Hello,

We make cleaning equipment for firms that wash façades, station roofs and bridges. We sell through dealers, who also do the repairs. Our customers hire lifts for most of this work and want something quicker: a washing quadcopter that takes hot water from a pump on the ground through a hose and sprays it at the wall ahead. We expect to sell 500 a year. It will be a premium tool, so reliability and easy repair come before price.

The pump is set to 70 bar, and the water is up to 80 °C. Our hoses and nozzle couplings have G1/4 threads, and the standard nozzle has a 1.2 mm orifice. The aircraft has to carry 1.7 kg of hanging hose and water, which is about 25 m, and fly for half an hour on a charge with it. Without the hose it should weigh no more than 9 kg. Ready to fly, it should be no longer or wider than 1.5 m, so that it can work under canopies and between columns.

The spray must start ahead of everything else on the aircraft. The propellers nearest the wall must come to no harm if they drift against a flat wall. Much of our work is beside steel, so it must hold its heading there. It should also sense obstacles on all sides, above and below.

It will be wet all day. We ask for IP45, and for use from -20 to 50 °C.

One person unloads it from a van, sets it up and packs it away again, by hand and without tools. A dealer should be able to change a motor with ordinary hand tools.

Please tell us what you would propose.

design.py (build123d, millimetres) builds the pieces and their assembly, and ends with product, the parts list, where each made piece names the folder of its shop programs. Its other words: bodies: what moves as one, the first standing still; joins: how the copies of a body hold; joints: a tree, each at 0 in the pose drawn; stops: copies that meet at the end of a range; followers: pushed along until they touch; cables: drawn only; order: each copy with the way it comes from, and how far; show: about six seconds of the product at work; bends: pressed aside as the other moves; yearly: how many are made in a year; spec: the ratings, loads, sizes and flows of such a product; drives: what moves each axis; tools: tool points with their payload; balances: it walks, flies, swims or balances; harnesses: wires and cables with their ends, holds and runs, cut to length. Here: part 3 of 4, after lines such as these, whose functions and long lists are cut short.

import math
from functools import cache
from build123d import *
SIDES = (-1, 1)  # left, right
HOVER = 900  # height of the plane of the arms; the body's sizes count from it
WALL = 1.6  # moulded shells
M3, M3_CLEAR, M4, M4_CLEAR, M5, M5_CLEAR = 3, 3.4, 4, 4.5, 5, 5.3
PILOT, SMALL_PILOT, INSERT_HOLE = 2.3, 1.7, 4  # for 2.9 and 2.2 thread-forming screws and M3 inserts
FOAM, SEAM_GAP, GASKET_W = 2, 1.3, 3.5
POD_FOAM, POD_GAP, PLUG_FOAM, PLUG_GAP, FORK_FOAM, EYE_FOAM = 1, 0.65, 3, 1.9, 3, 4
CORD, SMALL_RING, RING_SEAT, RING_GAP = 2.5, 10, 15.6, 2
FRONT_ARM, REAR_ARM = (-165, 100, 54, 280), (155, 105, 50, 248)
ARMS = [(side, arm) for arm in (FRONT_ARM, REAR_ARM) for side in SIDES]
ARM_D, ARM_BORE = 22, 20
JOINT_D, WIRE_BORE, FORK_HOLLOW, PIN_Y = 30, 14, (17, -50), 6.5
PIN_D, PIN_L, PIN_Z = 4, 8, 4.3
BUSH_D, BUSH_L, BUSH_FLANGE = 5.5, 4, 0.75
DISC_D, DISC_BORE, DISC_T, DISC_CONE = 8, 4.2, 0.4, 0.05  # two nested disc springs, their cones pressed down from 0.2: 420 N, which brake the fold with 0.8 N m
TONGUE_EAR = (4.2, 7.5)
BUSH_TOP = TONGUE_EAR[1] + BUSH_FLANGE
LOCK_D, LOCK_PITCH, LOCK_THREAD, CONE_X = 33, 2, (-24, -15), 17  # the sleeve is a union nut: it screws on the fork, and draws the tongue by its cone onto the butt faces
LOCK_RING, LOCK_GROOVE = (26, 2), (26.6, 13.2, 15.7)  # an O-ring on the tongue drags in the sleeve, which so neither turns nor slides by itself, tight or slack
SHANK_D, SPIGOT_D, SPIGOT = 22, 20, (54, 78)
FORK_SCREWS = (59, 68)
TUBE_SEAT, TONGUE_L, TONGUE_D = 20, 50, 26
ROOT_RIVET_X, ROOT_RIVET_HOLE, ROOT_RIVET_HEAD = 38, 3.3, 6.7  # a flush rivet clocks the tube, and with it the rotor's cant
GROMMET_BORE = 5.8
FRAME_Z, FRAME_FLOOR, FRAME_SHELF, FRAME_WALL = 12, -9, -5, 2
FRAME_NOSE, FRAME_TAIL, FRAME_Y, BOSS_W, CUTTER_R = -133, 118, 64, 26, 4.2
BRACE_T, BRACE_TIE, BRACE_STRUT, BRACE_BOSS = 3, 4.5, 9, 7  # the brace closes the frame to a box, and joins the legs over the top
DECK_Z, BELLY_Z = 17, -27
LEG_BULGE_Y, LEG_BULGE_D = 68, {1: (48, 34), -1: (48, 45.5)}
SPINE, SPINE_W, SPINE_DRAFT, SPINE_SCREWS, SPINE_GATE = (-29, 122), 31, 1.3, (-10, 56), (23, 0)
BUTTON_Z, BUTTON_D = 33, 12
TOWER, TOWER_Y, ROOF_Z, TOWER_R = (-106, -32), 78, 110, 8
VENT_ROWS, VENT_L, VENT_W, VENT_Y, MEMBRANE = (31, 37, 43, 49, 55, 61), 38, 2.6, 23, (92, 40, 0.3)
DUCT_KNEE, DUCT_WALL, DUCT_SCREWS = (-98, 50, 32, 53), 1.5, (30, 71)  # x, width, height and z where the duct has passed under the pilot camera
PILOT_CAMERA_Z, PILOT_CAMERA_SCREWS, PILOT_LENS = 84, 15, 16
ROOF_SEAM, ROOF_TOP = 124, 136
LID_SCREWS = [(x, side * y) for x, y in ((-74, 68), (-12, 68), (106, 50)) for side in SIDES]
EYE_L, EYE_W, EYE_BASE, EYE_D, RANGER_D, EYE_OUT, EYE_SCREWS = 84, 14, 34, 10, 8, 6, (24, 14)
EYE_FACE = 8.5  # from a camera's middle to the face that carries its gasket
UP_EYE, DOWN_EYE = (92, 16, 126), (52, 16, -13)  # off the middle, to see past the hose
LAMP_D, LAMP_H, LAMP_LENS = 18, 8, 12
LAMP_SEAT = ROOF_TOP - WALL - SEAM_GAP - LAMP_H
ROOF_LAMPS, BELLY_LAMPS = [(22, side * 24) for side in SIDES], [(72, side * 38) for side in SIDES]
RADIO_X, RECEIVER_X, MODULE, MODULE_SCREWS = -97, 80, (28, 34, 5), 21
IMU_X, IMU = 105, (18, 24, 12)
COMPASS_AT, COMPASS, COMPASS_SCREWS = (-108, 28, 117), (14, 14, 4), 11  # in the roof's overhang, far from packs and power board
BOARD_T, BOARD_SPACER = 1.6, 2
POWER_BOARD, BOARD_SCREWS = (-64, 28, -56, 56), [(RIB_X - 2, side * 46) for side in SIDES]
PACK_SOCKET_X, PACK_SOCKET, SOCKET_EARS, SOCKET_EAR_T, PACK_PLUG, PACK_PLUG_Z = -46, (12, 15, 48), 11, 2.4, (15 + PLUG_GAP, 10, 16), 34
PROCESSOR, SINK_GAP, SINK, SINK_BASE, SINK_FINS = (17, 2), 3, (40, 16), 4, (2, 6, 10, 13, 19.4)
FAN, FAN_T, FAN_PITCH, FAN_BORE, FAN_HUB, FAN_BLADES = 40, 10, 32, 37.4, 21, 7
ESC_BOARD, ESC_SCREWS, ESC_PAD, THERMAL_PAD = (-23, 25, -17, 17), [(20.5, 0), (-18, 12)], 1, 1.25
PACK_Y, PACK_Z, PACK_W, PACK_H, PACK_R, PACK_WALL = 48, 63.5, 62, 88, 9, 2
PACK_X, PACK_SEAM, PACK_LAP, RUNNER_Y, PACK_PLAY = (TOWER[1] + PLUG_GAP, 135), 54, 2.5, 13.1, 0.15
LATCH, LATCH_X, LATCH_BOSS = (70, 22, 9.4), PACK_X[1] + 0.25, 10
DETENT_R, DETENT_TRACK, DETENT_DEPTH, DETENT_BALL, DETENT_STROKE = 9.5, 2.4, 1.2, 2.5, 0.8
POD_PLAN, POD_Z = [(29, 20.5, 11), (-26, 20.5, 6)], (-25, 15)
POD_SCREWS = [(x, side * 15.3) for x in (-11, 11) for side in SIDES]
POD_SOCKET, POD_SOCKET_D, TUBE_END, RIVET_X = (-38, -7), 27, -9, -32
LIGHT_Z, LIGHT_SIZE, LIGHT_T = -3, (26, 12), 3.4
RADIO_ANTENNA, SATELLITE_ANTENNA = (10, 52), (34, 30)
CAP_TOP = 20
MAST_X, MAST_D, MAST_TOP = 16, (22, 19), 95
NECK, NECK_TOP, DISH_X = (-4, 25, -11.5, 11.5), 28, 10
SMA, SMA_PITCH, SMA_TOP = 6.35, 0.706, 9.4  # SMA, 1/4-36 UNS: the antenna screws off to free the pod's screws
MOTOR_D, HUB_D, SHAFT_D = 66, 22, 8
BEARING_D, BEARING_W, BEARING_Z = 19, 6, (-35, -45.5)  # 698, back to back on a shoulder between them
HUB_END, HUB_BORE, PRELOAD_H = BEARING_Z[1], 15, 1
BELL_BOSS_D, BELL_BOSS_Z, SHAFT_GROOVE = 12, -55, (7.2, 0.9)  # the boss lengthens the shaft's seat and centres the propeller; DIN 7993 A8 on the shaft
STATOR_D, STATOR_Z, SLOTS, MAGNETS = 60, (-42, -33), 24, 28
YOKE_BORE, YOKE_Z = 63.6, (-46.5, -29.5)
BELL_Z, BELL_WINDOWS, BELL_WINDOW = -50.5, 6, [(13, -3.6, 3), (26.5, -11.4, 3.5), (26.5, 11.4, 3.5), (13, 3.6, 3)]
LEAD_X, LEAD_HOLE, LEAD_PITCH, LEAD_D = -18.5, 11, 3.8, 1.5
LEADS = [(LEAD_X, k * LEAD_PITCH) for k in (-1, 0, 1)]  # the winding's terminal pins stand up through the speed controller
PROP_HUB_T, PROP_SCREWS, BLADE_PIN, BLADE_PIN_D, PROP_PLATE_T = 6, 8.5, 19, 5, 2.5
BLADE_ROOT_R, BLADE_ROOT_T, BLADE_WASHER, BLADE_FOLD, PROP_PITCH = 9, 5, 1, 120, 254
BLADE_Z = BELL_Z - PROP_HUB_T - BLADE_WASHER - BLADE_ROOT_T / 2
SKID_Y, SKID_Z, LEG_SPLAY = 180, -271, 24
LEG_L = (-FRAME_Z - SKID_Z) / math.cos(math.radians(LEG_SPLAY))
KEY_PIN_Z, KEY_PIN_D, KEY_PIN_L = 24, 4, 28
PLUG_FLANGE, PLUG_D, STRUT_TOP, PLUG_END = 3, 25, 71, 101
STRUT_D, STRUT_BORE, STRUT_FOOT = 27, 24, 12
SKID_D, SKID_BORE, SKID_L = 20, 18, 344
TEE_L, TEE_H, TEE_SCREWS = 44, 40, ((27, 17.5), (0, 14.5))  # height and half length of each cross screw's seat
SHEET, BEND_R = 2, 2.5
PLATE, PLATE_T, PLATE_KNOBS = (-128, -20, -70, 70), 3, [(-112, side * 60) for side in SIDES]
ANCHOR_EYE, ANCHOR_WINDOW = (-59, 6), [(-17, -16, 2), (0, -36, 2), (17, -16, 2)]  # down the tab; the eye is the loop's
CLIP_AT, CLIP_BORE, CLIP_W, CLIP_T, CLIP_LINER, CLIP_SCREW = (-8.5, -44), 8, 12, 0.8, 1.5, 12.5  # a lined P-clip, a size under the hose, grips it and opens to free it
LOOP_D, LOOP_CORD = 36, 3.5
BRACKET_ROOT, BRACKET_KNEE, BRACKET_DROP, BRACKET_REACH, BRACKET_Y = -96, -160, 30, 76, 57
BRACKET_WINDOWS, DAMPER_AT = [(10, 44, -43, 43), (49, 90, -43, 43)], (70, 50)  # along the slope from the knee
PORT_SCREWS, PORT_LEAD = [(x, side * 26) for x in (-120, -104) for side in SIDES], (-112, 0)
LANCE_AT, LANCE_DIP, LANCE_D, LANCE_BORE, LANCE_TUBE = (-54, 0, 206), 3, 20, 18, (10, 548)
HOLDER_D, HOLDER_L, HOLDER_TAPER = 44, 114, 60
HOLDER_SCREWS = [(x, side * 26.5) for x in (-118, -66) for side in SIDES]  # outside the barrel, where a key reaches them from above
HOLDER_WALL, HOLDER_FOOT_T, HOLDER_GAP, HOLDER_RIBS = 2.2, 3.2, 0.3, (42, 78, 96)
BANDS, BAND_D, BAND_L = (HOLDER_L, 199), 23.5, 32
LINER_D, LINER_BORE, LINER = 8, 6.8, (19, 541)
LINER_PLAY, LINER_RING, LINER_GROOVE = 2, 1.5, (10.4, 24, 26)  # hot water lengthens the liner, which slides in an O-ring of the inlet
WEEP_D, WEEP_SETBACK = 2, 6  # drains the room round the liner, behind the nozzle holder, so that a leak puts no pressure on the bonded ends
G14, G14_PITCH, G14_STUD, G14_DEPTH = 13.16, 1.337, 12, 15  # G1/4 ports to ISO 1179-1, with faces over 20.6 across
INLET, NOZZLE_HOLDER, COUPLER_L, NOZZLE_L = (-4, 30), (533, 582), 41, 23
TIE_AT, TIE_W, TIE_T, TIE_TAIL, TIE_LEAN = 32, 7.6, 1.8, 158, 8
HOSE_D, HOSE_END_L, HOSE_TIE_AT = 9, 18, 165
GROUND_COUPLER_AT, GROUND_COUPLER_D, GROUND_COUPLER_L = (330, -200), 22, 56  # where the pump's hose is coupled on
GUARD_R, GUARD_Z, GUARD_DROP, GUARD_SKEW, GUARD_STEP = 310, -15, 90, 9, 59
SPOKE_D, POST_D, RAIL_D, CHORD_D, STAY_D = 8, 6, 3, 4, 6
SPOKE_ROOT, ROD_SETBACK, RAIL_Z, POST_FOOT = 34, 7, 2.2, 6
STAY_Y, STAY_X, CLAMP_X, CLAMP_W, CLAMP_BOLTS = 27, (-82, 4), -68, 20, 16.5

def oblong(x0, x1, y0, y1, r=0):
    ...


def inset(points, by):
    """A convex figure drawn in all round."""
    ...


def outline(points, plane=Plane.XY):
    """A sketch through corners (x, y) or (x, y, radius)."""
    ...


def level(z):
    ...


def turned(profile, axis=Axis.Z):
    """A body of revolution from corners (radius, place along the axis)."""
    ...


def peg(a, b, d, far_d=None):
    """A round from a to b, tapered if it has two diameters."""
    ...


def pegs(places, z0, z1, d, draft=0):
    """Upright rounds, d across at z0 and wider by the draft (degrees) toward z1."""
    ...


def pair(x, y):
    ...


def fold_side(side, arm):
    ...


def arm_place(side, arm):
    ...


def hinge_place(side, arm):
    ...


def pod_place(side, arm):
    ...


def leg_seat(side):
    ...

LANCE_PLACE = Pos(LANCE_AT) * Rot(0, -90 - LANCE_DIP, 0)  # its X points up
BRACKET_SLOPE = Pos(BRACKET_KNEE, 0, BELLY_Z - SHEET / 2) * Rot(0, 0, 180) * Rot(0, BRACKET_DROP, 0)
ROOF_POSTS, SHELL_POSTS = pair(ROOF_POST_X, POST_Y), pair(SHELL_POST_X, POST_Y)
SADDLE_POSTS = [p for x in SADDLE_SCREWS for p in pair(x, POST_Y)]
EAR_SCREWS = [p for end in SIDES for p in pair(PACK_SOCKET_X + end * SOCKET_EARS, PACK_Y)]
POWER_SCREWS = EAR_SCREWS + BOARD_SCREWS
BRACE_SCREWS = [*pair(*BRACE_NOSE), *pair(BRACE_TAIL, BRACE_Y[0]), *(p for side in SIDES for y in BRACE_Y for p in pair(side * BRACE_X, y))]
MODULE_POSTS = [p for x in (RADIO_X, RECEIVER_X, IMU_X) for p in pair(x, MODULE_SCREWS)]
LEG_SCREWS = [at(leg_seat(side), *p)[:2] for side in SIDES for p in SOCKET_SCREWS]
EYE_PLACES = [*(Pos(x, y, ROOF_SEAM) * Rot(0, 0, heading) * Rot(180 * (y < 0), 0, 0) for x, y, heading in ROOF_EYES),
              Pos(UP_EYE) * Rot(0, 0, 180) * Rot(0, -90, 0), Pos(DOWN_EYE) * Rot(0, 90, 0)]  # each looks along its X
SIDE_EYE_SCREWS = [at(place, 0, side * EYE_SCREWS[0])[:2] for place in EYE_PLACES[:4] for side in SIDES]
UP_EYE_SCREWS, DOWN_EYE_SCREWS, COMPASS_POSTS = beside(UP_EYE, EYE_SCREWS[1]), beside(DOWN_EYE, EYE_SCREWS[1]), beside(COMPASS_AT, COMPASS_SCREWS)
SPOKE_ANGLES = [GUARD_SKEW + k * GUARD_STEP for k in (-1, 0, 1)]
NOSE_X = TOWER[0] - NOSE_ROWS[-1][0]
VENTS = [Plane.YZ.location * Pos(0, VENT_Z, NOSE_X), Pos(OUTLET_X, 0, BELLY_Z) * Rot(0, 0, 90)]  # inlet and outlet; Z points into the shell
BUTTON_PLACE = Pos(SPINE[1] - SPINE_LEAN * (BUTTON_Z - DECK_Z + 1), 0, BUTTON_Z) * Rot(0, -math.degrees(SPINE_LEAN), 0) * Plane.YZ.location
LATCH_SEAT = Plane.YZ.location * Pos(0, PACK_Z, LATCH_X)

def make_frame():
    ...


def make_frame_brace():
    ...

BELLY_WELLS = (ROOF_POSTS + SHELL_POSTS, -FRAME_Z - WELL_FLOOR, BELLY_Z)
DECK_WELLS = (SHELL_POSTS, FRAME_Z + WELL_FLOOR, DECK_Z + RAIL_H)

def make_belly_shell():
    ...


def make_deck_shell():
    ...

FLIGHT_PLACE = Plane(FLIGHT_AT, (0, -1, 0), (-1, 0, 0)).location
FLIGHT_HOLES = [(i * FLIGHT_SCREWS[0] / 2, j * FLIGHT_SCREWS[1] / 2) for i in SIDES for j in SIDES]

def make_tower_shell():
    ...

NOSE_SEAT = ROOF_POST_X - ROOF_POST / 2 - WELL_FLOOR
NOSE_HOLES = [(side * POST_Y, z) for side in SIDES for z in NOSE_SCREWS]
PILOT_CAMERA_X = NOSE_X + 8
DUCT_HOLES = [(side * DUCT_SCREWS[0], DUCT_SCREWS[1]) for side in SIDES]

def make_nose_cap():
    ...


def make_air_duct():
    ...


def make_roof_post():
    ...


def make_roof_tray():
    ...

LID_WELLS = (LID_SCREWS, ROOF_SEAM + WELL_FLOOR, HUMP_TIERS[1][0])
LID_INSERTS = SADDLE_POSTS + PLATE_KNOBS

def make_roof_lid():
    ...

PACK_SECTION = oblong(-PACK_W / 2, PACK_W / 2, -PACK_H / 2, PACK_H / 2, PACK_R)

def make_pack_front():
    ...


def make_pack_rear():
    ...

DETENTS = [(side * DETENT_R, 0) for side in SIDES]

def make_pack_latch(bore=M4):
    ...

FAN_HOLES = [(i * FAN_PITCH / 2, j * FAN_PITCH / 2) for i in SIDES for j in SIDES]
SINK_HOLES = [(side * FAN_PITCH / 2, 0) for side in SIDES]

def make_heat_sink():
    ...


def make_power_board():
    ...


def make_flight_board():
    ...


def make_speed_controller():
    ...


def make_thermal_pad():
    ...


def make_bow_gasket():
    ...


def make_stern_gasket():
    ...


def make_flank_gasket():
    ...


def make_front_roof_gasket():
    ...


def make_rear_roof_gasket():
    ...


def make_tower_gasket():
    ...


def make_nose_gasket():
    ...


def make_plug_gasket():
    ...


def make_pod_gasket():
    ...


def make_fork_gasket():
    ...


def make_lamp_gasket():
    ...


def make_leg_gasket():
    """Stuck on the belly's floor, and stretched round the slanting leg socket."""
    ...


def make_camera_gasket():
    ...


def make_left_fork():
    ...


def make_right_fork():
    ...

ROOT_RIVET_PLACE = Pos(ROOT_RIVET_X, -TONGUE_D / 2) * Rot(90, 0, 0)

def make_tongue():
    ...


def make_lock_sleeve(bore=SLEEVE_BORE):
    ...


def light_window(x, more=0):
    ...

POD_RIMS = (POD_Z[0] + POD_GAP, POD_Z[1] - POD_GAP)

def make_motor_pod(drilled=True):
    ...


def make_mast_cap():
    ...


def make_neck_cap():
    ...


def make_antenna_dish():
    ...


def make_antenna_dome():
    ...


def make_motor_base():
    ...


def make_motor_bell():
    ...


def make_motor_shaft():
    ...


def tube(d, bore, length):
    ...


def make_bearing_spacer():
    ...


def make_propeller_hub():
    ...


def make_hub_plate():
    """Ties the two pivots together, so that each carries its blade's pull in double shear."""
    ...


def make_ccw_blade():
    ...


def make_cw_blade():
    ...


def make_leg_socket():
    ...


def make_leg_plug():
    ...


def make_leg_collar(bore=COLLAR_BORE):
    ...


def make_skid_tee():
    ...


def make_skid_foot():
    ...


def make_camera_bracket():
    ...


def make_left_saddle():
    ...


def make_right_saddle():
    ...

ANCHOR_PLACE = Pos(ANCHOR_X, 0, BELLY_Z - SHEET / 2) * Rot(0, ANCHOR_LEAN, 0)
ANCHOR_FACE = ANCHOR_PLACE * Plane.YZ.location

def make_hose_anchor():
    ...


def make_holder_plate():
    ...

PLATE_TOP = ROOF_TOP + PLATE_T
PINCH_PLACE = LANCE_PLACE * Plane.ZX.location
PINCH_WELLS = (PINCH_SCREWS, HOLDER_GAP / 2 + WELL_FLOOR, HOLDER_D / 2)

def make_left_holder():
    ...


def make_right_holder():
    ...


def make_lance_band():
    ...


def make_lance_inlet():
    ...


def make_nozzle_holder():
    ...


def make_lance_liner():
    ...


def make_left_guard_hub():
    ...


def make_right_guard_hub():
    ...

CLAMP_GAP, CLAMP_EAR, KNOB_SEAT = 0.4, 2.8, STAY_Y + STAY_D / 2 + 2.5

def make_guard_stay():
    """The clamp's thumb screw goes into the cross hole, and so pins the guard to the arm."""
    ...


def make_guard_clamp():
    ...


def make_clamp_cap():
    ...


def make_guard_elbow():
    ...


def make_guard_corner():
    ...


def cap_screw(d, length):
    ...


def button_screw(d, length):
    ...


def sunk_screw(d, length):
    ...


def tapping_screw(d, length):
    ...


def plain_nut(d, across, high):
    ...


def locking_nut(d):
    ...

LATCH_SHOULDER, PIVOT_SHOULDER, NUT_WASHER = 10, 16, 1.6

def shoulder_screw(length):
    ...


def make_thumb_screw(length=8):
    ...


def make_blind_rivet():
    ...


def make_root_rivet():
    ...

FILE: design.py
def make_hinge_spring():
    return turned([(DISC_D / 2, 0), (DISC_D / 2, DISC_T), (DISC_BORE / 2, DISC_T + DISC_CONE), (DISC_BORE / 2, DISC_CONE)])


def make_hinge_bush():
    return turned([(PIN_D / 2 + 0.02, BUSH_FLANGE - BUSH_L), (BUSH_D / 2, BUSH_FLANGE - BUSH_L), (BUSH_D / 2, 0), (4.75, 0), (4.75, BUSH_FLANGE), (PIN_D / 2 + 0.02, BUSH_FLANGE)])


def make_arm_grommet():
    return turned([(GROMMET_BORE / 2, -2), (8.5, -2), (8.5, 0), (WIRE_BORE / 2 + 0.3, 0), (WIRE_BORE / 2 + 0.3, 5), (GROMMET_BORE / 2, 5)], Axis.X)


TUBE_GROMMET_X = -24


def make_tube_grommet():
    return turned(oblong(GROMMET_BORE / 2, ARM_BORE / 2 + 0.4, TUBE_GROMMET_X - 3, TUBE_GROMMET_X + 3), Axis.X)


def make_hinge_pin():
    return turned([(0, 0), (PIN_D / 2 - 0.3, 0), (PIN_D / 2, 0.3), (PIN_D / 2, PIN_L / 2), (PIN_D / 2 + 0.025, PIN_L / 2 + 0.3), (PIN_D / 2 + 0.025, PIN_L), (0, PIN_L)])  # the grooves' crests as a plain oversize


def round_ring(bore, cord):
    with BuildPart() as ring:
        Torus((bore + cord) / 2, cord / 2)
    return ring.part


def make_antenna_jack():
    with BuildPart() as jack:
        add(Pos(0, 0, -WALL - 2) * plain_nut(1, 8, 2))
        add(pegs([(0, 0)], -WALL - 1, SMA_TOP, SMA) + pegs([(0, 0)], -7, 0, 4))
    return jack.part


def make_satellite_antenna():
    r, top = SATELLITE_ANTENNA[0] / 2, RING_GAP + SATELLITE_ANTENNA[1]
    return turned([(0, SMA_TOP + 0.5), (SMA / 2, SMA_TOP + 0.5), (SMA / 2, RING_GAP), (r, RING_GAP), (r, top), (0, top)])


def make_detent_plunger():
    with BuildPart() as body:
        add(turned([(0, -9), (1.7, -9), (M4 / 2, -8.7), (M4 / 2, -0.3), (1.7, 0), (DETENT_BALL / 2 + 0.03, 0), (DETENT_BALL / 2 + 0.03, -5.5), (0, -5.5)]))
        with Locations((0, 0, -9)):
            Box(2 * M4, 0.6, 1.4, mode=Mode.SUBTRACT)
    return body.part


BALL_OUT = DETENT_DEPTH - (math.sqrt(2) - 1) * DETENT_BALL / 2  # how far a ball stands out when it lies in its notch


def make_detent_ball():
    with BuildPart() as ball:
        with Locations((0, 0, BALL_OUT - DETENT_BALL / 2)):
            Sphere(DETENT_BALL / 2)
    return ball.part


SWITCH_HEAD, SWITCH_HEAD_H, SWITCH_THREAD_L, SWITCH_DEPTH, SWITCH_NUT, SWITCH_PANEL = 14, 1.5, 12, 18, 14, 2
SWITCH_BUTTON, SWITCH_RAISE, SWITCH_TRAVEL, SWITCH_TABS, SWITCH_TAB_L = 9, 0.3, 1.5, 5, 5
ON_FLOOR = (Align.CENTER, Align.CENTER, Align.MIN)


def make_power_switch():
    with BuildPart() as body:
        Cylinder(SWITCH_HEAD / 2, SWITCH_HEAD_H, align=ON_FLOOR)
        chamfer(body.edges().sort_by(Axis.Z)[-1], 0.8)
        with Locations((0, 0, -SWITCH_THREAD_L / 2)):
            Cylinder(BUTTON_D / 2, SWITCH_THREAD_L)
        with Locations((0, 0, -SWITCH_DEPTH / 2)):
            Cylinder(BUTTON_D / 2 - 1, SWITCH_DEPTH)
        with Locations(*[(side * SWITCH_TABS / 2, 0, -SWITCH_DEPTH - SWITCH_TAB_L / 2) for side in SIDES]):
            Box(0.5, 2.2, SWITCH_TAB_L)
        with Locations(*[Location((side * SWITCH_TABS / 2, 0, -SWITCH_DEPTH - SWITCH_TAB_L + 2), (0, 90, 0)) for side in SIDES]):
            Cylinder(0.6, 1, mode=Mode.SUBTRACT)
        with Locations((0, 0, SWITCH_HEAD_H - 2.6 - SWITCH_TRAVEL)):
            Cylinder(SWITCH_BUTTON / 2 + 0.1, 9, align=ON_FLOOR, mode=Mode.SUBTRACT)
    return body.part


def make_power_button():
    with BuildPart() as button:
        with Locations((0, 0, SWITCH_HEAD_H - 2.5)):
            Cylinder(SWITCH_BUTTON / 2, 2.5 + SWITCH_RAISE, align=ON_FLOOR)
        fillet(button.edges().sort_by(Axis.Z)[-1], 0.25)
    return button.part


def make_switch_nut():
    with BuildPart() as nut:
        with BuildSketch(level(-SWITCH_PANEL)):
            RegularPolygon(SWITCH_NUT / 2, 6, major_radius=False)
            Circle(BUTTON_D / 2 + 0.04, mode=Mode.SUBTRACT)
        extrude(amount=-3)
    return nut.part


PRELOAD_D, PRELOAD_BORE, PRELOAD_T = 18.6, 15.3, 0.25


def make_preload_washer():
    turns, wave = [math.radians(10 * i) for i in range(36)], (PRELOAD_H - PRELOAD_T) / 2
    edges = [Edge.make_spline([(d / 2 * math.cos(a), d / 2 * math.sin(a), wave + wave * math.cos(3 * a)) for a in turns], periodic=True) for d in (PRELOAD_BORE, PRELOAD_D)]
    with BuildPart() as washer:
        extrude(Face.make_surface_from_curves(*edges), amount=PRELOAD_T, dir=(0, 0, 1))
    return washer.part


def make_shaft_snap_ring():
    gap = math.degrees(2 * math.asin(2 / SHAFT_D))
    with BuildPart() as ring:
        Torus(SHAFT_D / 2, (SHAFT_D - SHAFT_GROOVE[0]) / 2, major_angle=360 - gap, rotation=(0, 0, gap / 2))
    return ring.part


CLIP_R = CLIP_BORE / 2 + CLIP_LINER + CLIP_T


def make_hose_clip():
    with BuildPart() as band:
        with BuildSketch():
            SlotCenterPoint((CLIP_SCREW / 2, 0), (CLIP_SCREW, 0), CLIP_W)
            split(bisect_by=Plane.YZ)
        extrude(amount=2 * CLIP_T)
        with Locations(Location((0, 0, CLIP_R), (90, 0, 0))):
            Cylinder(CLIP_R, CLIP_W)
            Cylinder(CLIP_R - CLIP_T, CLIP_W, mode=Mode.SUBTRACT)
        add(pegs([(CLIP_SCREW, 0)], 0, CLIP_R, M5_CLEAR), mode=Mode.SUBTRACT)
    return band.part


def arm_tube(arm):
    with BuildPart() as part:
        add(turned(oblong(ARM_BORE / 2, ARM_D / 2, TUBE_SEAT - arm[3], TUBE_END), Axis.X))
        add(pegs([(RIVET_X, 0)], 0, ARM_D, 3.1), mode=Mode.SUBTRACT)
        for side in SIDES:  # one root hole serves a left arm, the other a right one
            add(pod_place(side, arm).inverse() * hinge_place(side, arm) * ROOT_RIVET_PLACE * peg((0, 0, 0), (0, 0, -ARM_D / 4), ROOT_RIVET_HOLE), mode=Mode.SUBTRACT)
    return part.part


def make_strut():
    with BuildPart() as strut:
        add(turned(oblong(STRUT_BORE / 2, STRUT_D / 2, STRUT_FOOT, LEG_L - STRUT_TOP)))
        add(peg((0, -STRUT_D, TEE_SCREWS[0][0]), (0, STRUT_D, TEE_SCREWS[0][0]), 3.2), mode=Mode.SUBTRACT)
    return strut.part


def make_skid():
    with BuildPart() as skid:
        add(turned(oblong(SKID_BORE / 2, SKID_D / 2, -SKID_L / 2, SKID_L / 2), Axis.X))
        add(peg((0, -SKID_D, 0), (0, SKID_D, 0), 3.2), mode=Mode.SUBTRACT)
    return skid.part


def make_lance_tube():
    weep_z = NOZZLE_HOLDER[0] - WEEP_SETBACK
    with BuildPart() as lance:
        add(turned(oblong(LANCE_BORE / 2, LANCE_D / 2, *LANCE_TUBE)))
        add(peg((0, 0, weep_z), (-LANCE_D, 0, weep_z), WEEP_D), mode=Mode.SUBTRACT)
    return lance.part


STATOR_WEB = STATOR_Z[0] + 2


def make_stator():
    low, high = STATOR_Z
    with BuildPart() as stator:
        add(turned([(HUB_D / 2, low), (STATOR_D / 2, low), (STATOR_D / 2, high), (21, high), (21, STATOR_WEB), (12.5, STATOR_WEB), (12.5, high), (HUB_D / 2, high)]))
        with BuildSketch(level(low)):
            with PolarLocations(STATOR_D / 2, SLOTS, 180 / SLOTS):
                Rectangle(13, 1.6)
        extrude(amount=high - low, mode=Mode.SUBTRACT)
        add(pegs(LEADS, low, high, 2 * LEAD_D), mode=Mode.SUBTRACT)
    return stator.part


def make_winding():
    low, high = STATOR_Z
    with BuildPart() as winding:
        with BuildSketch(level(low - 1.5), level(high)):
            with PolarLocations(25.8, SLOTS):
                Rectangle(5.4, 5.6)
            Circle(23.4)
            Circle(22.2, mode=Mode.SUBTRACT)
        extrude(amount=1.5)
        with BuildSketch(level(low - 1.5)):
            with PolarLocations(25, SLOTS, 180 / SLOTS):
                Rectangle(3, 1.6)
        extrude(amount=high - low + 3)
        with Locations(*[(x - 1.6, y, low - 0.8) for x, y in LEADS]):
            Box(5.4, 2, 1.2)
        add(pegs(LEADS, low - 1, POD_Z[0] + ESC_PAD + BOARD_T + 1, LEAD_D))
    return winding.part


def make_potting():
    with BuildPart() as potting:
        add(pegs([(LEAD_X, 0)], POD_Z[0] - 3.5, POD_Z[0], LEAD_HOLE))
        add(pegs(LEADS, POD_Z[0] - 3.5, POD_Z[0], LEAD_D), mode=Mode.SUBTRACT)
    return potting.part


def make_magnet_ring():
    with BuildPart() as ring:
        add(turned(oblong(YOKE_BORE / 2, MOTOR_D / 2, *YOKE_Z)))
        with BuildSketch(level(STATOR_Z[0] - 0.5)):
            with PolarLocations(STATOR_D / 2 + 1.15, MAGNETS):
                Rectangle(1.7, 5.4)
        extrude(amount=STATOR_Z[1] - STATOR_Z[0] + 1)
    return ring.part

def make_cell_stack():
    with BuildPart() as cells:
        extrude(outline(inset(PACK_SECTION, 3.7), Plane.YZ.offset(PACK_X[0] + PACK_WALL)), PACK_X[1] - PACK_X[0] - 9)
        with Locations((PACK_X[0] + PACK_WALL, 0, PACK_PLUG_Z - PACK_Z)):
            Box(PACK_PLUG[0] + PACK_WALL, *PACK_PLUG[1:], align=(Align.MAX, Align.CENTER, Align.CENTER))
    return cells.part


POWER_TOP = FRAME_SHELF + BOARD_SPACER + BOARD_T


def block(length, width, height):
    with BuildPart() as part:
        Box(length, width, height, align=ON_FLOOR)
    return part.part


def make_pack_socket():
    with BuildPart() as socket:
        Box(*PACK_SOCKET, align=ON_FLOOR)
        Box(2 * SOCKET_EARS + 7, PACK_SOCKET[1], SOCKET_EAR_T, align=ON_FLOOR)
        add(pegs([(end * SOCKET_EARS, 0) for end in SIDES], 0, SOCKET_EAR_T, M3_CLEAR), mode=Mode.SUBTRACT)
        with Locations((PACK_X[0] - PACK_SOCKET_X, 0, PACK_PLUG_Z - POWER_TOP)):
            Box(2 * PACK_PLUG[0] + 2, PACK_PLUG[1] + 1.4, PACK_PLUG[2] + 1.4, mode=Mode.SUBTRACT)
        with Locations(*[(1.5, side * (PACK_PLUG[1] / 2 + 1), PACK_PLUG_Z - POWER_TOP) for side in SIDES]):
            Box(4, 2, PACK_PLUG[2] - 4)  # its sprung contacts
    return socket.part


def make_vision_module():
    with BuildPart() as module:
        extrude(outline(oblong(-EYE_W / 2, EYE_FACE, -EYE_L / 2, EYE_L / 2)), EYE_W / 2, both=True)
        chamfer(module.edges().filter_by(Axis.Y).group_by(Axis.X)[0], 1.5)
        for y, d in ((-EYE_BASE, EYE_D), (0, RANGER_D), (EYE_BASE, EYE_D)):
            front = EYE_W / 2 + EYE_OUT
            add(Pos(0, y) * turned([(0, 0), (d / 2, 0), (d / 2, front), (d / 2 - 1, front), (d / 2 - 2.2, front - 1.5), (0, front - 0.8)], Axis.X))
        add(pegs(pair(0, EYE_SCREWS[0]), -EYE_W, EYE_W, 2.4) + [peg((-EYE_W, y, 0), (EYE_W, y, 0), 2.4) for _, y in pair(0, EYE_SCREWS[1])], mode=Mode.SUBTRACT)
        add([peg((EYE_W / 2, y, 0), (EYE_W, y, 0), 5) for _, y in pair(0, EYE_SCREWS[1])], mode=Mode.SUBTRACT)
    return module.part


LENS_SHOULDER = NOSE_X + WALL + RING_GAP - PILOT_CAMERA_X


def make_pilot_camera():
    with BuildPart() as camera:
        Box(2 * PILOT_CAMERA_SCREWS + 7, 20, 1.5, align=ON_FLOOR)
        Box(20, 20, 12, align=ON_FLOOR)
        add(turned([(0, 0), (PILOT_LENS / 2 + CORD, 0), (PILOT_LENS / 2 + CORD, LENS_SHOULDER), (PILOT_LENS / 2, LENS_SHOULDER), (PILOT_LENS / 2, -9), (PILOT_LENS / 2 - 1.5, -9), (4, -7.5), (0, -8.5)]))
        add(pegs([(side * PILOT_CAMERA_SCREWS, 0) for side in SIDES], 0, 2, 2.4), mode=Mode.SUBTRACT)
    return camera.part


def make_lamp():
    return turned([(0, 0), (LAMP_D / 2, 0), (LAMP_D / 2, LAMP_H), (LAMP_LENS / 2, LAMP_H), (LAMP_LENS / 2, LAMP_H + 5, 2.8), (0, LAMP_H + 5)])


def make_arm_light():
    with BuildPart() as light:
        extrude(light_window(POD_PLAN[0][0]), -LIGHT_T)
    return light.part


MODULE_EAR, COMPASS_EAR = 4, 1.5


def make_module(size=MODULE, screws=MODULE_SCREWS, ear=MODULE_EAR, hole=3.2):
    with BuildPart() as module:
        Box(*size, align=ON_FLOOR)
        with BuildSketch():
            SlotCenterToCenter(2 * screws, 2.5 * hole, rotation=90)
        extrude(amount=ear)
        add(pegs(pair(0, screws), 0, ear, hole), mode=Mode.SUBTRACT)
    return module.part


def make_fan_frame():
    with BuildPart() as frame:
        with BuildSketch():
            RectangleRounded(FAN, FAN, 3.4)
            Circle(FAN_BORE / 2, mode=Mode.SUBTRACT)
            with Locations(*FAN_HOLES):
                Circle(1.75, mode=Mode.SUBTRACT)
        extrude(amount=FAN_T)
        with BuildSketch():
            Circle(FAN_HUB / 2)
            with PolarLocations(14.5, 3, 90):
                Rectangle(10, 3.8)
        extrude(amount=2)
    return frame.part


def make_fan_rotor():
    with BuildPart() as rotor:
        add(pegs([(0, 0)], 2.4, FAN_T - 0.5, FAN_HUB) + pegs([(0, 0)], 2, 3, 3))
        with Locations(*[Rot(0, 0, 360 / FAN_BLADES * k) * Location((13.3, 0, 6), (40, 0, 0)) for k in range(FAN_BLADES)]):
            Box(8.6, 9, 0.8)
    return rotor.part


def make_payload_port():
    top = BELLY_Z - SHEET
    with BuildPart() as port:
        extrude(outline(oblong(PORT_SCREWS[0][0] - 5, BRACKET_ROOT - 2, -31, 31, 4), level(top)), -1.5)
        loft([outline(oblong(-half, half, top - low, top - high, 6), Plane.YZ.offset(x)) for x, half, high, low in ((-99, 15, 0, 14), (-122, 19, 0, 27), (-150, 19, 0.5, 32), (-170, 15, 14, 32))], ruled=True)
        add(pegs(PORT_SCREWS, top, top - 2, 3.2), mode=Mode.SUBTRACT)
    return port.part


def make_damper():
    return turned([(0, 3), (3.2, 2.2), (3.2, SHEET / 2), (2.5, SHEET / 2), (2.5, -SHEET / 2), (5, -SHEET / 2), (5, -3), (3.5, -4), (6, -10, 4), (3.5, -16), (6, -17), (6, -19), (0, -19)])


def make_ground_coupler():
    r = GROUND_COUPLER_D / 2
    return turned([(2.2, 0), (6, 0), (6, HOSE_END_L), (r - 2, HOSE_END_L), (r - 2, 28), (r, 28, 1), (r, GROUND_COUPLER_L, 1), (5.8, GROUND_COUPLER_L), (5.8, GROUND_COUPLER_L - 16), (2.2, GROUND_COUPLER_L - 16)], Axis.X)


def make_nozzle_coupler():
    return turned([(3, -G14_STUD), (G14 / 2, -G14_STUD), (G14 / 2, 0), (9, 0), (9, 6), (11, 6, 1), (11, COUPLER_L - 14, 1), (9.5, COUPLER_L - 13), (9.5, COUPLER_L, 1), (5.8, COUPLER_L), (5.8, COUPLER_L - 16), (3, COUPLER_L - 16)])


def make_nozzle():
    with BuildPart() as nozzle:
        add(turned([(3, -16), (5.8, -16), (5.8, 0), (8.5, 0), (8, NOZZLE_L, 1.5), (0.6, NOZZLE_L), (0.6, NOZZLE_L - 4), (3, NOZZLE_L - 7)]))
        with Locations((0, 0, NOZZLE_L)):
            Box(1.6, 20, 4, mode=Mode.SUBTRACT)
    return nozzle.part


SWIVEL_BORE, SWIVEL_NUT = 8, (19, 5)


def make_hose_end():
    return turned([(2.2, G14_STUD), (SWIVEL_BORE / 2, G14_STUD), (SWIVEL_BORE / 2, -SWIVEL_NUT[1]), (5.6, -SWIVEL_NUT[1]), (5.6, -HOSE_END_L), (2.2, -HOSE_END_L)])


def make_hose_swivel():
    with BuildPart() as stud:
        add([tube(G14, SWIVEL_BORE, G14_STUD), Pos(0, 0, -SWIVEL_NUT[1]) * plain_nut(SWIVEL_BORE, *SWIVEL_NUT)])
    return stud.part


def make_holder_tie():
    r = HOLDER_D / 2 - 0.3
    with BuildPart() as tie:
        add(turned(oblong(r, r + TIE_T, -TIE_W / 2, TIE_W / 2)))
        with Locations((r + 5.4, 0, 0)):
            Box(10, 9, TIE_W + 3)
        extrude(outline([(0, -TIE_W / 2), (TIE_TAIL - 18, -TIE_W / 2), (TIE_TAIL, -1.5), (TIE_TAIL, 1.5), (TIE_TAIL - 18, TIE_W / 2), (0, TIE_W / 2)],
                        Plane(Pos(r + 6, 0) * Rot(0, -TIE_LEAN, 0) * Plane.XZ.location)), TIE_T / 2, both=True)
    return tie.part


SPOKE_L, POST_L = GUARD_R - SPOKE_ROOT - ROD_SETBACK, GUARD_DROP - ROD_SETBACK - POST_FOOT
RAIL_L, CHORD_L = (round(2 * GUARD_R * math.sin(math.radians(steps * GUARD_STEP / 2)) - 2 * ROD_SETBACK - 6) for steps in (1, 2))

# Places in the product's frame

BODY = Pos(0, 0, HOVER)
OVER, ALONG_X, ALONG_Y = Rot(180, 0, 0), Rot(0, 90, 0), Rot(-90, 0, 0)
ROOTS, HINGES, PODS = ([BODY * place(*arm) for arm in ARMS] for place in (arm_place, hinge_place, pod_place))
SPINS = [-fold_side(*arm) for arm in ARMS]  # 1: anticlockwise from above
ROTORS = [pod * Rot(0, 0, 45 + 45 * spin) for pod, spin in zip(PODS, SPINS)]
BLADES = [rotor * Rot(0, 0, turn) * Pos(BLADE_PIN, 0, BLADE_Z) for rotor in ROTORS for turn in (0, 180)]
DISHES = [pod * Pos(DISH_X, 0, NECK_TOP) for pod in PODS[2:]]
LEGS = [BODY * leg_seat(side) * Rot(LEG_SPLAY, 0, 0) for side in SIDES]
TEES = [leg * Pos(0, 0, -LEG_L) for leg in LEGS]
PACKS = [BODY * Pos(0, side * PACK_Y, PACK_Z) for side in SIDES]
EYES = [BODY * place for place in EYE_PLACES]
LAMPS = [*(BODY * Pos(x, y, LAMP_SEAT) for x, y in ROOF_LAMPS), *(BODY * Pos(x, y, BELLY_Z + WALL + LAMP_H) * OVER for x, y in BELLY_LAMPS)]
LATCH_PLACE, BUTTON, ACROSS = BODY * LATCH_SEAT, BODY * BUTTON_PLACE, BODY * Plane.YZ.location
FLIGHT, LANCE = BODY * FLIGHT_PLACE, BODY * LANCE_PLACE
SINK_PLACE = FLIGHT * Pos(0, 0, BOARD_T + SINK_GAP)
FAN_PLACE = SINK_PLACE * Pos(0, 0, SINK[1])
CAMERA_PLACE = BODY * Plane.YZ.location * Pos(0, PILOT_CAMERA_Z, PILOT_CAMERA_X)
IMU_PLACE, COMPASS_PLACE = BODY * Pos(IMU_X, 0, FRAME_FLOOR), BODY * Pos(COMPASS_AT)
CLIP_PLACE = BODY * ANCHOR_FACE * Pos(*CLIP_AT, SHEET / 2)
GROUND_COUPLER = Pos(*GROUND_COUPLER_AT, GROUND_COUPLER_D / 2)
CLAMPS = [pod * Pos(CLAMP_X, 0) for pod in PODS[:2]]
SPOKES = [pod * Rot(0, 0, -side * a) * Pos(0, 0, GUARD_Z) for pod, side in zip(PODS, SIDES) for a in SPOKE_ANGLES]


def rail_place(spoke, turn, steps, length):
    return spoke * Rot(0, 0, turn) * Pos(GUARD_R * math.cos(math.radians(steps * GUARD_STEP / 2)), -length / 2, RAIL_Z - GUARD_DROP) * ALONG_Y


def spots(places, z, turn=Location(), on=BODY):
    return [on * Pos(x, y, z) * turn for x, y in places]


def both_ways(z):
    """The places of a flat gasket on the right, and turned over on the left."""
    return [BODY * Pos(0, 0, z + FOAM) * OVER, BODY * Pos(0, 0, z)]


if __name__ == "__main__":
    left_fork, right_fork, tongue, sleeve, bush, pod, grommet = make_left_fork(), make_right_fork(), make_tongue(), make_lock_sleeve(), make_hinge_bush(), make_motor_pod(), make_arm_grommet()
    front_tube, rear_tube, rivet, arm_light, hinge_pin = arm_tube(FRONT_ARM), arm_tube(REAR_ARM), make_blind_rivet(), make_arm_light(), make_hinge_pin()
    mast_cap, neck_cap, dish, dome = make_mast_cap(), make_neck_cap(), make_antenna_dish(), make_antenna_dome()
    radio_antenna, satellite_antenna, jack, jack_nut = tube(RADIO_ANTENNA[0], 0, RADIO_ANTENNA[1]), make_satellite_antenna(), make_antenna_jack(), plain_nut(SMA, 8, 1.6)
    flank_gasket, front_roof_gasket, rear_roof_gasket, tower_gasket, plug_gasket = make_flank_gasket(), make_front_roof_gasket(), make_rear_roof_gasket(), make_tower_gasket(), make_plug_gasket()
    pod_gasket, fork_gasket, leg_gasket, eye_gasket, small_ring = make_pod_gasket(), make_fork_gasket(), make_leg_gasket(), make_camera_gasket(), round_ring(SMALL_RING, CORD)
    membrane, tube_grommet, potting, plunger, ball = block(*MEMBRANE), make_tube_grommet(), make_potting(), make_detent_plunger(), make_detent_ball()
    base, bell, shaft, spacer, stator, winding, magnet_ring = make_motor_base(), make_motor_bell(), make_motor_shaft(), make_bearing_spacer(), make_stator(), make_winding(), make_magnet_ring()
    inner_ring, outer_ring, preload_washer, shaft_washer = tube(11.5, SHAFT_D, BEARING_W), tube(BEARING_D, 11.9, BEARING_W), make_preload_washer(), tube(10, 4.3, 0.8)
    shaft_ring, root_rivet, hinge_spring, lock_ring, lamp_gasket = make_shaft_snap_ring(), make_root_rivet(), make_hinge_spring(), round_ring(LOCK_GROOVE[0], LOCK_RING[1]), make_lamp_gasket()
    controller, thermal_pad, board_washer = make_speed_controller(), make_thermal_pad(), tube(5, 2.2, ESC_PAD)
    prop_hub, hub_plate, ccw_blade, cw_blade, blade_washer, wave_washer = make_propeller_hub(), make_hub_plate(), make_ccw_blade(), make_cw_blade(), tube(10, 5.3, BLADE_WASHER), tube(11, 5.3, 0.5)
    leg_socket, leg_plug, collar, strut, skid, tee, foot, key_pin = make_leg_socket(), make_leg_plug(), make_leg_collar(), make_strut(), make_skid(), make_skid_tee(), make_skid_foot(), tube(KEY_PIN_D + 0.04, 2.4, KEY_PIN_L)
    pack_front, pack_rear, cell_stack, pack_socket, roof_post = make_pack_front(), make_pack_rear(), make_cell_stack(), make_pack_socket(), make_roof_post()
    eye, lamp, module, damper, band, sink_spacer, board_spacer = make_vision_module(), make_lamp(), make_module(), make_damper(), make_lance_band(), tube(6, 3.2, SINK_GAP), tube(6, 3.2, BOARD_SPACER)
    clamp, clamp_cap, elbow, corner = make_guard_clamp(), make_clamp_cap(), make_guard_elbow(), make_guard_corner()
    spoke, guard_post, stay, rail, chord = tube(SPOKE_D, SPOKE_D - 2, SPOKE_L), tube(POST_D, POST_D - 2, POST_L), make_guard_stay(), tube(RAIL_D, 0, RAIL_L), tube(CHORD_D, 0, CHORD_L)
    shell_screw, kit_screw, long_screw, through_screw, pod_screw, fork_screw, holder_screw = button_screw(3, 8), cap_screw(3, 10), cap_screw(3, 25), cap_screw(3, 40), cap_screw(3, 50), sunk_screw(3, 6), button_screw(3, 6)
    brace_screw, skid_screw, leg_screw, shaft_screw, controller_screw = sunk_screw(3, 8), cap_screw(3, 35), cap_screw(4, 10), button_screw(4, 8), cap_screw(2, 6)
    plastic_screw, sensor_screw, small_screw = tapping_screw(2.9, 9.5), tapping_screw(2.2, 19), tapping_screw(2.2, 6.5)
    pivot_screw, pivot_nut, nut_washer = shoulder_screw(PIVOT_SHOULDER), locking_nut(M4), tube(12, 4.3, NUT_WASHER)
    thumb_screw, saddle_screw, lock_nut, insert = make_thumb_screw(), make_thumb_screw(10), locking_nut(M3), turned(oblong(M3 / 2, INSERT_HOLE / 2, -4, 0))
    blade_top = BLADE_ROOT_T / 2 + BLADE_WASHER
    pivot_end = blade_top + PROP_HUB_T - PIVOT_SHOULDER

    assembly = Compound(children=[
        BODY * make_frame(),  # Frame-1
        BODY * Pos(0, 0, FRAME_Z) * make_frame_brace(),  # Frame brace-1
        *[p * brace_screw for p in spots(BRACE_SCREWS, FRAME_Z + BRACE_T)],  # Brace screw
        BODY * make_belly_shell(),  # Belly shell-1
        BODY * make_deck_shell(),  # Deck shell-1
        BODY * make_tower_shell(),  # Tower shell-1
        BODY * make_nose_cap(),  # Nose cap-1
        BODY * make_roof_tray(),  # Roof tray-1
        BODY * make_roof_lid(),  # Roof lid-1
        BODY * Pos(0, 0, -SEAM_GAP) * make_bow_gasket(),  # Bow gasket-1
        BODY * Pos(0, 0, -SEAM_GAP) * make_stern_gasket(),  # Stern gasket-1
        *[p * flank_gasket for p in both_ways(-SEAM_GAP)],  # Flank gasket
        *[p * leg_gasket for side in SIDES for p in spots([(0, LEG_BULGE_Y)], BELLY_Z + WALL, on=BODY * Rot(0, 0, 90 - 90 * side))],  # Leg gasket
        *[p * Pos(LOCK_THREAD[0] - FORK_FOAM, 0) * ALONG_X * fork_gasket for p in HINGES],  # Fork gasket
        *[BODY * Pos(0, 0, z) * tower_gasket for z in (DECK_Z, ROOF_Z - FOAM)],  # Tower gasket
        ACROSS * Pos(0, 0, TOWER[0] - SEAM_GAP) * make_nose_gasket(),  # Nose gasket-1
        *[BODY * p * Pos(0, 0, WALL) * membrane for p in VENTS],  # Vent membrane
        BODY * make_air_duct(),  # Air duct-1
        *[p * small_screw for p in spots(DUCT_HOLES, PILOT_CAMERA_X + DUCT_WALL, on=ACROSS)],  # Duct screw
        *[ACROSS * Pos(side * PACK_Y, PACK_PLUG_Z, TOWER[1]) * plug_gasket for side in SIDES],  # Plug gasket
        *[p * front_roof_gasket for p in both_ways(ROOF_SEAM - SEAM_GAP)],  # Front roof gasket
        *[p * rear_roof_gasket for p in both_ways(ROOF_SEAM - SEAM_GAP)],  # Rear roof gasket
        *[p * Plane.YZ.offset(EYE_FACE).location * eye_gasket for p in EYES],  # Camera gasket
        CAMERA_PLACE * Pos(0, 0, LENS_SHOULDER - RING_GAP / 2) * round_ring(PILOT_LENS, CORD),  # Lens O-ring-1
        BODY * Pos(*PORT_LEAD, BELLY_Z - SHEET / 2) * small_ring,  # Port O-ring-1
        BUTTON * make_power_switch(),  # Power switch-1
        BUTTON * make_power_button(),  # Power button-1
        BUTTON * Pos(0, 0, SWITCH_PANEL - WALL - 0.04) * make_switch_nut(),  # Switch nut-1
        *[p * roof_post for p in spots(ROOF_POSTS, 0)],  # Roof post
        *[p * through_screw for p in spots(ROOF_POSTS, BELLY_WELLS[1], OVER)],  # Post screw
        *[p * shell_screw for p in spots(SHELL_POSTS, BELLY_WELLS[1], OVER) + spots(SHELL_POSTS, DECK_WELLS[1]) + spots(ROOF_POSTS, ROOF_Z + WALL)],  # Shell screw
        *[p * shell_screw for p in spots(NOSE_HOLES, NOSE_SEAT, OVER, ACROSS)],  # Nose screw
        *[p * plastic_screw for p in spots([(x, 0) for x in SPINE_SCREWS], ROOF_Z + WALL) + spots(LID_SCREWS, LID_WELLS[1])],  # Roof screw
        *[p * insert for p in spots(LID_INSERTS, ROOF_TOP)],  # Roof insert
        *[p * board_spacer for p in spots(POWER_SCREWS, FRAME_SHELF)],  # Board spacer
        BODY * Pos(0, 0, FRAME_SHELF + BOARD_SPACER) * make_power_board(),  # Power board-1
        *[p * pack_socket for p in spots(pair(PACK_SOCKET_X, PACK_Y), POWER_TOP)],  # Pack socket
        *[p * kit_screw for p in spots(EAR_SCREWS, POWER_TOP + SOCKET_EAR_T)],  # Ear screw
        BODY * Pos(RADIO_X, 0, FRAME_FLOOR) * module,  # Radio-1
        BODY * Pos(RECEIVER_X, 0, FRAME_FLOOR) * module,  # Satellite receiver-1
        *[p * shell_screw for p in spots(BOARD_SCREWS, POWER_TOP) + spots(MODULE_POSTS, FRAME_FLOOR + MODULE_EAR)],  # Board screw
        FLIGHT * make_flight_board(),  # Flight board-1
        *[p * plastic_screw for p in spots(FLIGHT_HOLES, BOARD_T, on=FLIGHT)],  # Flight board screw
        FLIGHT * Pos(0, 0, BOARD_T) * block(PROCESSOR[0], *PROCESSOR),  # Vision processor-1
        FLIGHT * Pos(0, 0, BOARD_T + PROCESSOR[1]) * block(PROCESSOR[0], PROCESSOR[0], THERMAL_PAD),  # Processor thermal pad-1
        SINK_PLACE * make_heat_sink(),  # Heat sink-1
        *[p * sink_spacer for p in spots(SINK_HOLES, BOARD_T, on=FLIGHT)],  # Sink spacer
        *[p * shell_screw for p in spots(SINK_HOLES, 0, OVER, FLIGHT)],  # Sink screw
        FAN_PLACE * make_fan_frame(),  # Fan frame-1
        FAN_PLACE * make_fan_rotor(),  # Fan impeller-1
        *[p * long_screw for p in spots(FAN_HOLES, FAN_T, on=FAN_PLACE)],  # Fan screw
        IMU_PLACE * make_module(IMU),  # IMU-1
        COMPASS_PLACE * make_module(COMPASS, COMPASS_SCREWS, COMPASS_EAR, 2.4),  # Compass-1
        *[p * small_screw for p in spots(COMPASS_POSTS, COMPASS_AT[2] + COMPASS_EAR)],  # Compass screw
        CAMERA_PLACE * make_pilot_camera(),  # Pilot camera-1
        *[CAMERA_PLACE * Pos(side * PILOT_CAMERA_SCREWS, 0, 1.5) * small_screw for side in SIDES],  # Camera screw
        *[p * eye for p in EYES],  # Stereo camera
        *[p * sensor_screw for p in spots(SIDE_EYE_SCREWS, ROOF_SEAM + EYE_W / 2) + spots(UP_EYE_SCREWS, UP_EYE[2] + EYE_W / 2) + spots(DOWN_EYE_SCREWS, DOWN_EYE[2] + EYE_W / 2)],  # Sensor screw
        *[p * lamp for p in LAMPS[::2]],  # Beacon
        *[p * lamp for p in LAMPS[1::2]],  # Work lamp
        *[p * Pos(0, 0, LAMP_H) * lamp_gasket for p in LAMPS[:2]],  # Lamp gasket
        BODY * make_camera_bracket(),  # Camera bracket-1
        BODY * make_payload_port(),  # Payload port-1
        *[p * plastic_screw for p in spots(PORT_SCREWS, BELLY_Z - SHEET - 1.5, OVER)],  # Port screw
        *[p * damper for p in spots(pair(*DAMPER_AT), 0, on=BODY * BRACKET_SLOPE)],  # Damper
        *[p * pack_front for p in PACKS],  # Pack front
        *[p * pack_rear for p in PACKS],  # Pack rear
        *[p * cell_stack for p in PACKS],  # Battery cells
        LATCH_PLACE * make_pack_latch(),  # Pack latch-1
        LATCH_PLACE * turned(oblong(M4 / 2, M4 / 2 + 0.5, -8, 0)),  # Latch insert-1
        LATCH_PLACE * Pos(0, 0, LATCH[2]) * tube(10, 5.1, 0.5),  # Latch washer-1
        LATCH_PLACE * shoulder_screw(LATCH_SHOULDER),  # Latch screw-1
        *[p * plunger for p in spots(DETENTS, 0, OVER, LATCH_PLACE)],  # Detent plunger
        *[p * ball for p in spots(DETENTS, 0, OVER, LATCH_PLACE)],  # Detent ball
        *[p * left_fork for p in HINGES[::2]],  # Left fork
        *[p * right_fork for p in HINGES[1::2]],  # Right fork
        *[root * Pos(-s, spin * BOSS_W / 2) * Rot(-90 * spin, 0, 0) * fork_screw for root, spin in zip(ROOTS, SPINS) for s in FORK_SCREWS],  # Fork screw
        *[p * Pos(-SPIGOT[1], 0) * grommet for p in HINGES],  # Arm grommet
        *[p * tongue for p in HINGES],  # Tongue
        *[p * Pos(0, PIN_Y) * turn * Pos(0, 0, TONGUE_EAR[1]) * bush for p in HINGES for turn in (Location(), OVER)],  # Hinge bush
        *[p * Pos(0, PIN_Y) * turn * Pos(0, 0, PIN_Z) * hinge_pin for p in HINGES for turn in (Location(), OVER)],  # Hinge pin
        *[p * Pos(0, PIN_Y, BUSH_TOP + k * DISC_T) * hinge_spring for p in HINGES for k in (0, 1)],  # Hinge spring
        *[p * Pos(sum(LOCK_GROOVE[1:]) / 2, 0) * ALONG_X * lock_ring for p in HINGES],  # Lock O-ring
        *[p * sleeve for p in HINGES],  # Lock sleeve
        *[p * ROOT_RIVET_PLACE * root_rivet for p in HINGES],  # Root rivet
        *[p * front_tube for p in PODS[:2]],  # Front arm tube
        *[p * rear_tube for p in PODS[2:]],  # Rear arm tube
        *[p * tube_grommet for p in PODS],  # Tube grommet
        *[p * pod for p in PODS],  # Motor pod
        *[p * Pos(0, 0, z) * pod_gasket for p in PODS for z in (POD_RIMS[0] - POD_FOAM, POD_RIMS[1])],  # Pod gasket
        *[p * Pos(RIVET_X, 0) * rivet for p in PODS],  # Pod rivet
        *[p * arm_light for p in PODS],  # Arm light
        *[p * mast_cap for p in PODS[:2]],  # Mast cap
        *[p * Pos(MAST_X, 0, MAST_TOP - WALL) * OVER * radio_antenna for p in PODS[:2]],  # Radio antenna
        *[p * neck_cap for p in PODS[2:]],  # Neck cap
        *[p * dish for p in DISHES],  # Antenna dish
        *[p * jack for p in DISHES],  # Antenna jack
        *[p * jack_nut for p in DISHES],  # Jack nut
        *[p * Pos(0, 0, RING_GAP / 2) * small_ring for p in DISHES],  # Antenna O-ring
        *[p * satellite_antenna for p in DISHES],  # Satellite antenna
        *[p * Pos(0, 0, 4) * dome for p in DISHES],  # Antenna dome
        *[q * pod_screw for p in PODS for q in spots(POD_SCREWS, CAP_TOP, on=p)],  # Pod screw
        *[p * base for p in PODS],  # Motor base
        *[p * stator for p in PODS],  # Stator
        *[p * winding for p in PODS],  # Winding
        *[p * potting for p in PODS],  # Potting
        *[p * Pos(0, 0, z) * outer_ring for p in PODS for z in BEARING_Z],  # Bearing outer ring
        *[p * Pos(0, 0, z) * inner_ring for p in PODS for z in BEARING_Z],  # Bearing inner ring
        *[p * Pos(0, 0, BEARING_Z[1] + BEARING_W) * spacer for p in PODS],  # Bearing spacer
        *[p * Pos(0, 0, POD_Z[0]) * thermal_pad for p in PODS],  # Thermal pad
        *[p * Pos(0, 0, POD_Z[0] + ESC_PAD) * controller for p in PODS],  # Speed controller
        *[q * board_washer for p in PODS for q in spots(ESC_SCREWS, POD_Z[0], on=p)],  # Controller washer
        *[q * controller_screw for p in PODS for q in spots(ESC_SCREWS, POD_Z[0] + ESC_PAD + BOARD_T, on=p)],  # Controller screw
        *[p * bell for p in ROTORS],  # Motor bell
        *[p * magnet_ring for p in ROTORS],  # Magnet ring
        *[p * shaft for p in ROTORS],  # Motor shaft
        *[p * Pos(0, 0, BELL_BOSS_Z - SHAFT_GROOVE[1] / 2) * shaft_ring for p in ROTORS],  # Shaft snap ring
        *[p * Pos(0, 0, BEARING_Z[0] - PRELOAD_H) * preload_washer for p in PODS],  # Preload washer
        *[p * Pos(0, 0, BEARING_Z[0] + BEARING_W) * shaft_washer for p in ROTORS],  # Shaft washer
        *[p * Pos(0, 0, BEARING_Z[0] + BEARING_W + 0.8) * shaft_screw for p in ROTORS],  # Shaft screw
        *[p * Pos(0, 0, BELL_Z - PROP_HUB_T) * prop_hub for p in ROTORS],  # Propeller hub
        *[q * kit_screw for p in ROTORS for q in spots(pair(0, PROP_SCREWS), BELL_Z - PROP_HUB_T, OVER, p)],  # Hub screw
        *[p * cw_blade for k, p in enumerate(BLADES) if SPINS[k // 2] < 0],  # CW blade
        *[p * ccw_blade for k, p in enumerate(BLADES) if SPINS[k // 2] > 0],  # CCW blade
        *[p * Pos(0, 0, z) * blade_washer for p in BLADES for z in (BLADE_ROOT_T / 2, -blade_top)],  # Pivot washer
        *[p * Pos(0, 0, BLADE_Z - blade_top - PROP_PLATE_T) * hub_plate for p in ROTORS],  # Hub plate
        *[p * Pos(0, 0, pivot_end) * wave_washer for p in BLADES],  # Friction washer
        *[p * Pos(0, 0, pivot_end) * pivot_screw for p in BLADES],  # Pivot screw
        *[p * Pos(0, 0, pivot_end) * OVER * nut_washer for p in BLADES],  # Nut washer
        *[p * Pos(0, 0, pivot_end - NUT_WASHER) * OVER * pivot_nut for p in BLADES],  # Pivot nut
        *[p * leg_socket for p in LEGS],  # Leg socket
        *[p * leg_screw for p in spots(LEG_SCREWS, FRAME_FLOOR)],  # Leg screw

        *[p * Pos(-KEY_PIN_L / 2, 0, -KEY_PIN_Z) * ALONG_X * key_pin for p in LEGS],  # Key pin
        *[p * leg_plug for p in LEGS],  # Leg plug
        *[p * collar for p in LEGS],  # Leg collar
        *[p * strut for p in TEES],  # Strut
        *[p * tee for p in TEES],  # Skid tee
        *[p * skid for p in TEES],  # Skid
        *[p * Pos(side * SKID_L / 2, 0) * Rot(0, 90 * side, 0) * foot for p in TEES for side in SIDES],  # Skid foot
        *[p * Pos(0, TEE_SCREWS[0][1], TEE_SCREWS[0][0]) * ALONG_Y * through_screw for p in TEES],  # Strut screw
        *[p * Pos(0, TEE_SCREWS[1][1], TEE_SCREWS[1][0]) * ALONG_Y * skid_screw for p in TEES],  # Skid screw
        *[p * Pos(0, -half, z) * ALONG_Y * OVER * lock_nut for p in TEES for z, half in TEE_SCREWS],  # Tee nut
        BODY * make_left_saddle(),  # Left saddle-1
        BODY * make_right_saddle(),  # Right saddle-1
        *[p * saddle_screw for p in spots(SADDLE_POSTS, PLATE_TOP + SHEET)],  # Saddle screw
        BODY * make_hose_anchor(),  # Hose anchor-1
        *[p * long_screw for p in spots(SADDLE_POSTS, BELLY_Z - 2 * SHEET, OVER)],  # Anchor screw
        CLIP_PLACE * make_hose_clip(),  # Hose clip-1
        CLIP_PLACE * Pos(0, -CLIP_W / 2, CLIP_R) * ALONG_Y * tube(CLIP_BORE + 2 * CLIP_LINER, CLIP_BORE, CLIP_W),  # Clip liner-1
        CLIP_PLACE * Pos(CLIP_SCREW, 0, 2 * CLIP_T) * button_screw(M5, 12),  # Clip screw-1
        CLIP_PLACE * Pos(CLIP_SCREW, 0, -SHEET) * OVER * locking_nut(M5),  # Clip nut-1
        BODY * ANCHOR_PLACE * Pos(0, 0, ANCHOR_EYE[0] - (ANCHOR_EYE[1] - LOOP_CORD + LOOP_D) / 2 + 0.05) * ALONG_Y * round_ring(LOOP_D - LOOP_CORD, LOOP_CORD),  # Tether loop-1
        BODY * Pos(0, 0, ROOF_TOP) * make_holder_plate(),  # Holder plate-1
        *[p * thumb_screw for p in spots(PLATE_KNOBS, PLATE_TOP)],  # Plate thumb screw
        BODY * make_left_holder(),  # Left holder-1
        BODY * make_right_holder(),  # Right holder-1
        *[p * holder_screw for p in spots(HOLDER_SCREWS, PLATE_TOP + HOLDER_FOOT_T)],  # Holder screw
        *[p * plastic_screw for p in spots(*PINCH_WELLS[:2], on=BODY * PINCH_PLACE)],  # Pinch screw
        LANCE * Pos(0, 0, TIE_AT) * make_holder_tie(),  # Holder tie-1
        LANCE * make_lance_tube(),  # Lance tube-1
        *[LANCE * Pos(0, 0, z) * band for z in BANDS],  # Lance band
        LANCE * make_lance_inlet(),  # Lance inlet-1
        LANCE * Pos(0, 0, sum(LINER_GROOVE[1:]) / 2) * round_ring(LINER_D, LINER_RING),  # Liner O-ring-1
        LANCE * Pos(0, 0, LINER[0]) * make_lance_liner(),  # Lance liner-1
        LANCE * make_nozzle_holder(),  # Nozzle holder-1
        LANCE * Pos(0, 0, NOZZLE_HOLDER[1]) * make_nozzle_coupler(),  # Nozzle coupler-1
        LANCE * Pos(0, 0, NOZZLE_HOLDER[1] + COUPLER_L) * make_nozzle(),  # Nozzle-1
        LANCE * Pos(0, 0, INLET[0]) * make_hose_end(),  # Hose end-1
        LANCE * Pos(0, 0, INLET[0]) * make_hose_swivel(),  # Hose swivel-1
        GROUND_COUPLER * make_ground_coupler(),  # Ground coupler-1
        PODS[0] * make_left_guard_hub(),  # Left guard hub-1
        PODS[1] * make_right_guard_hub(),  # Right guard hub-1
        *[p * clamp for p in CLAMPS],  # Guard clamp
        *[p * clamp_cap for p in CLAMPS],  # Clamp cap
        *[q * plastic_screw for p in CLAMPS for q in spots(pair(0, CLAMP_BOLTS), CLAMP_GAP + CLAMP_EAR, on=p)],  # Clamp screw
        *[p * Pos(0, side * KNOB_SEAT, GUARD_Z) * Rot(-90 * side, 0, 0) * thumb_screw for p in CLAMPS for side in SIDES],  # Guard thumb screw
        *[q * stay for p in PODS[:2] for q in spots(pair(STAY_X[0], STAY_Y), GUARD_Z, ALONG_X, p)],  # Guard stay
        *[p * Pos(SPOKE_ROOT, 0) * ALONG_X * spoke for p in SPOKES],  # Guard spoke
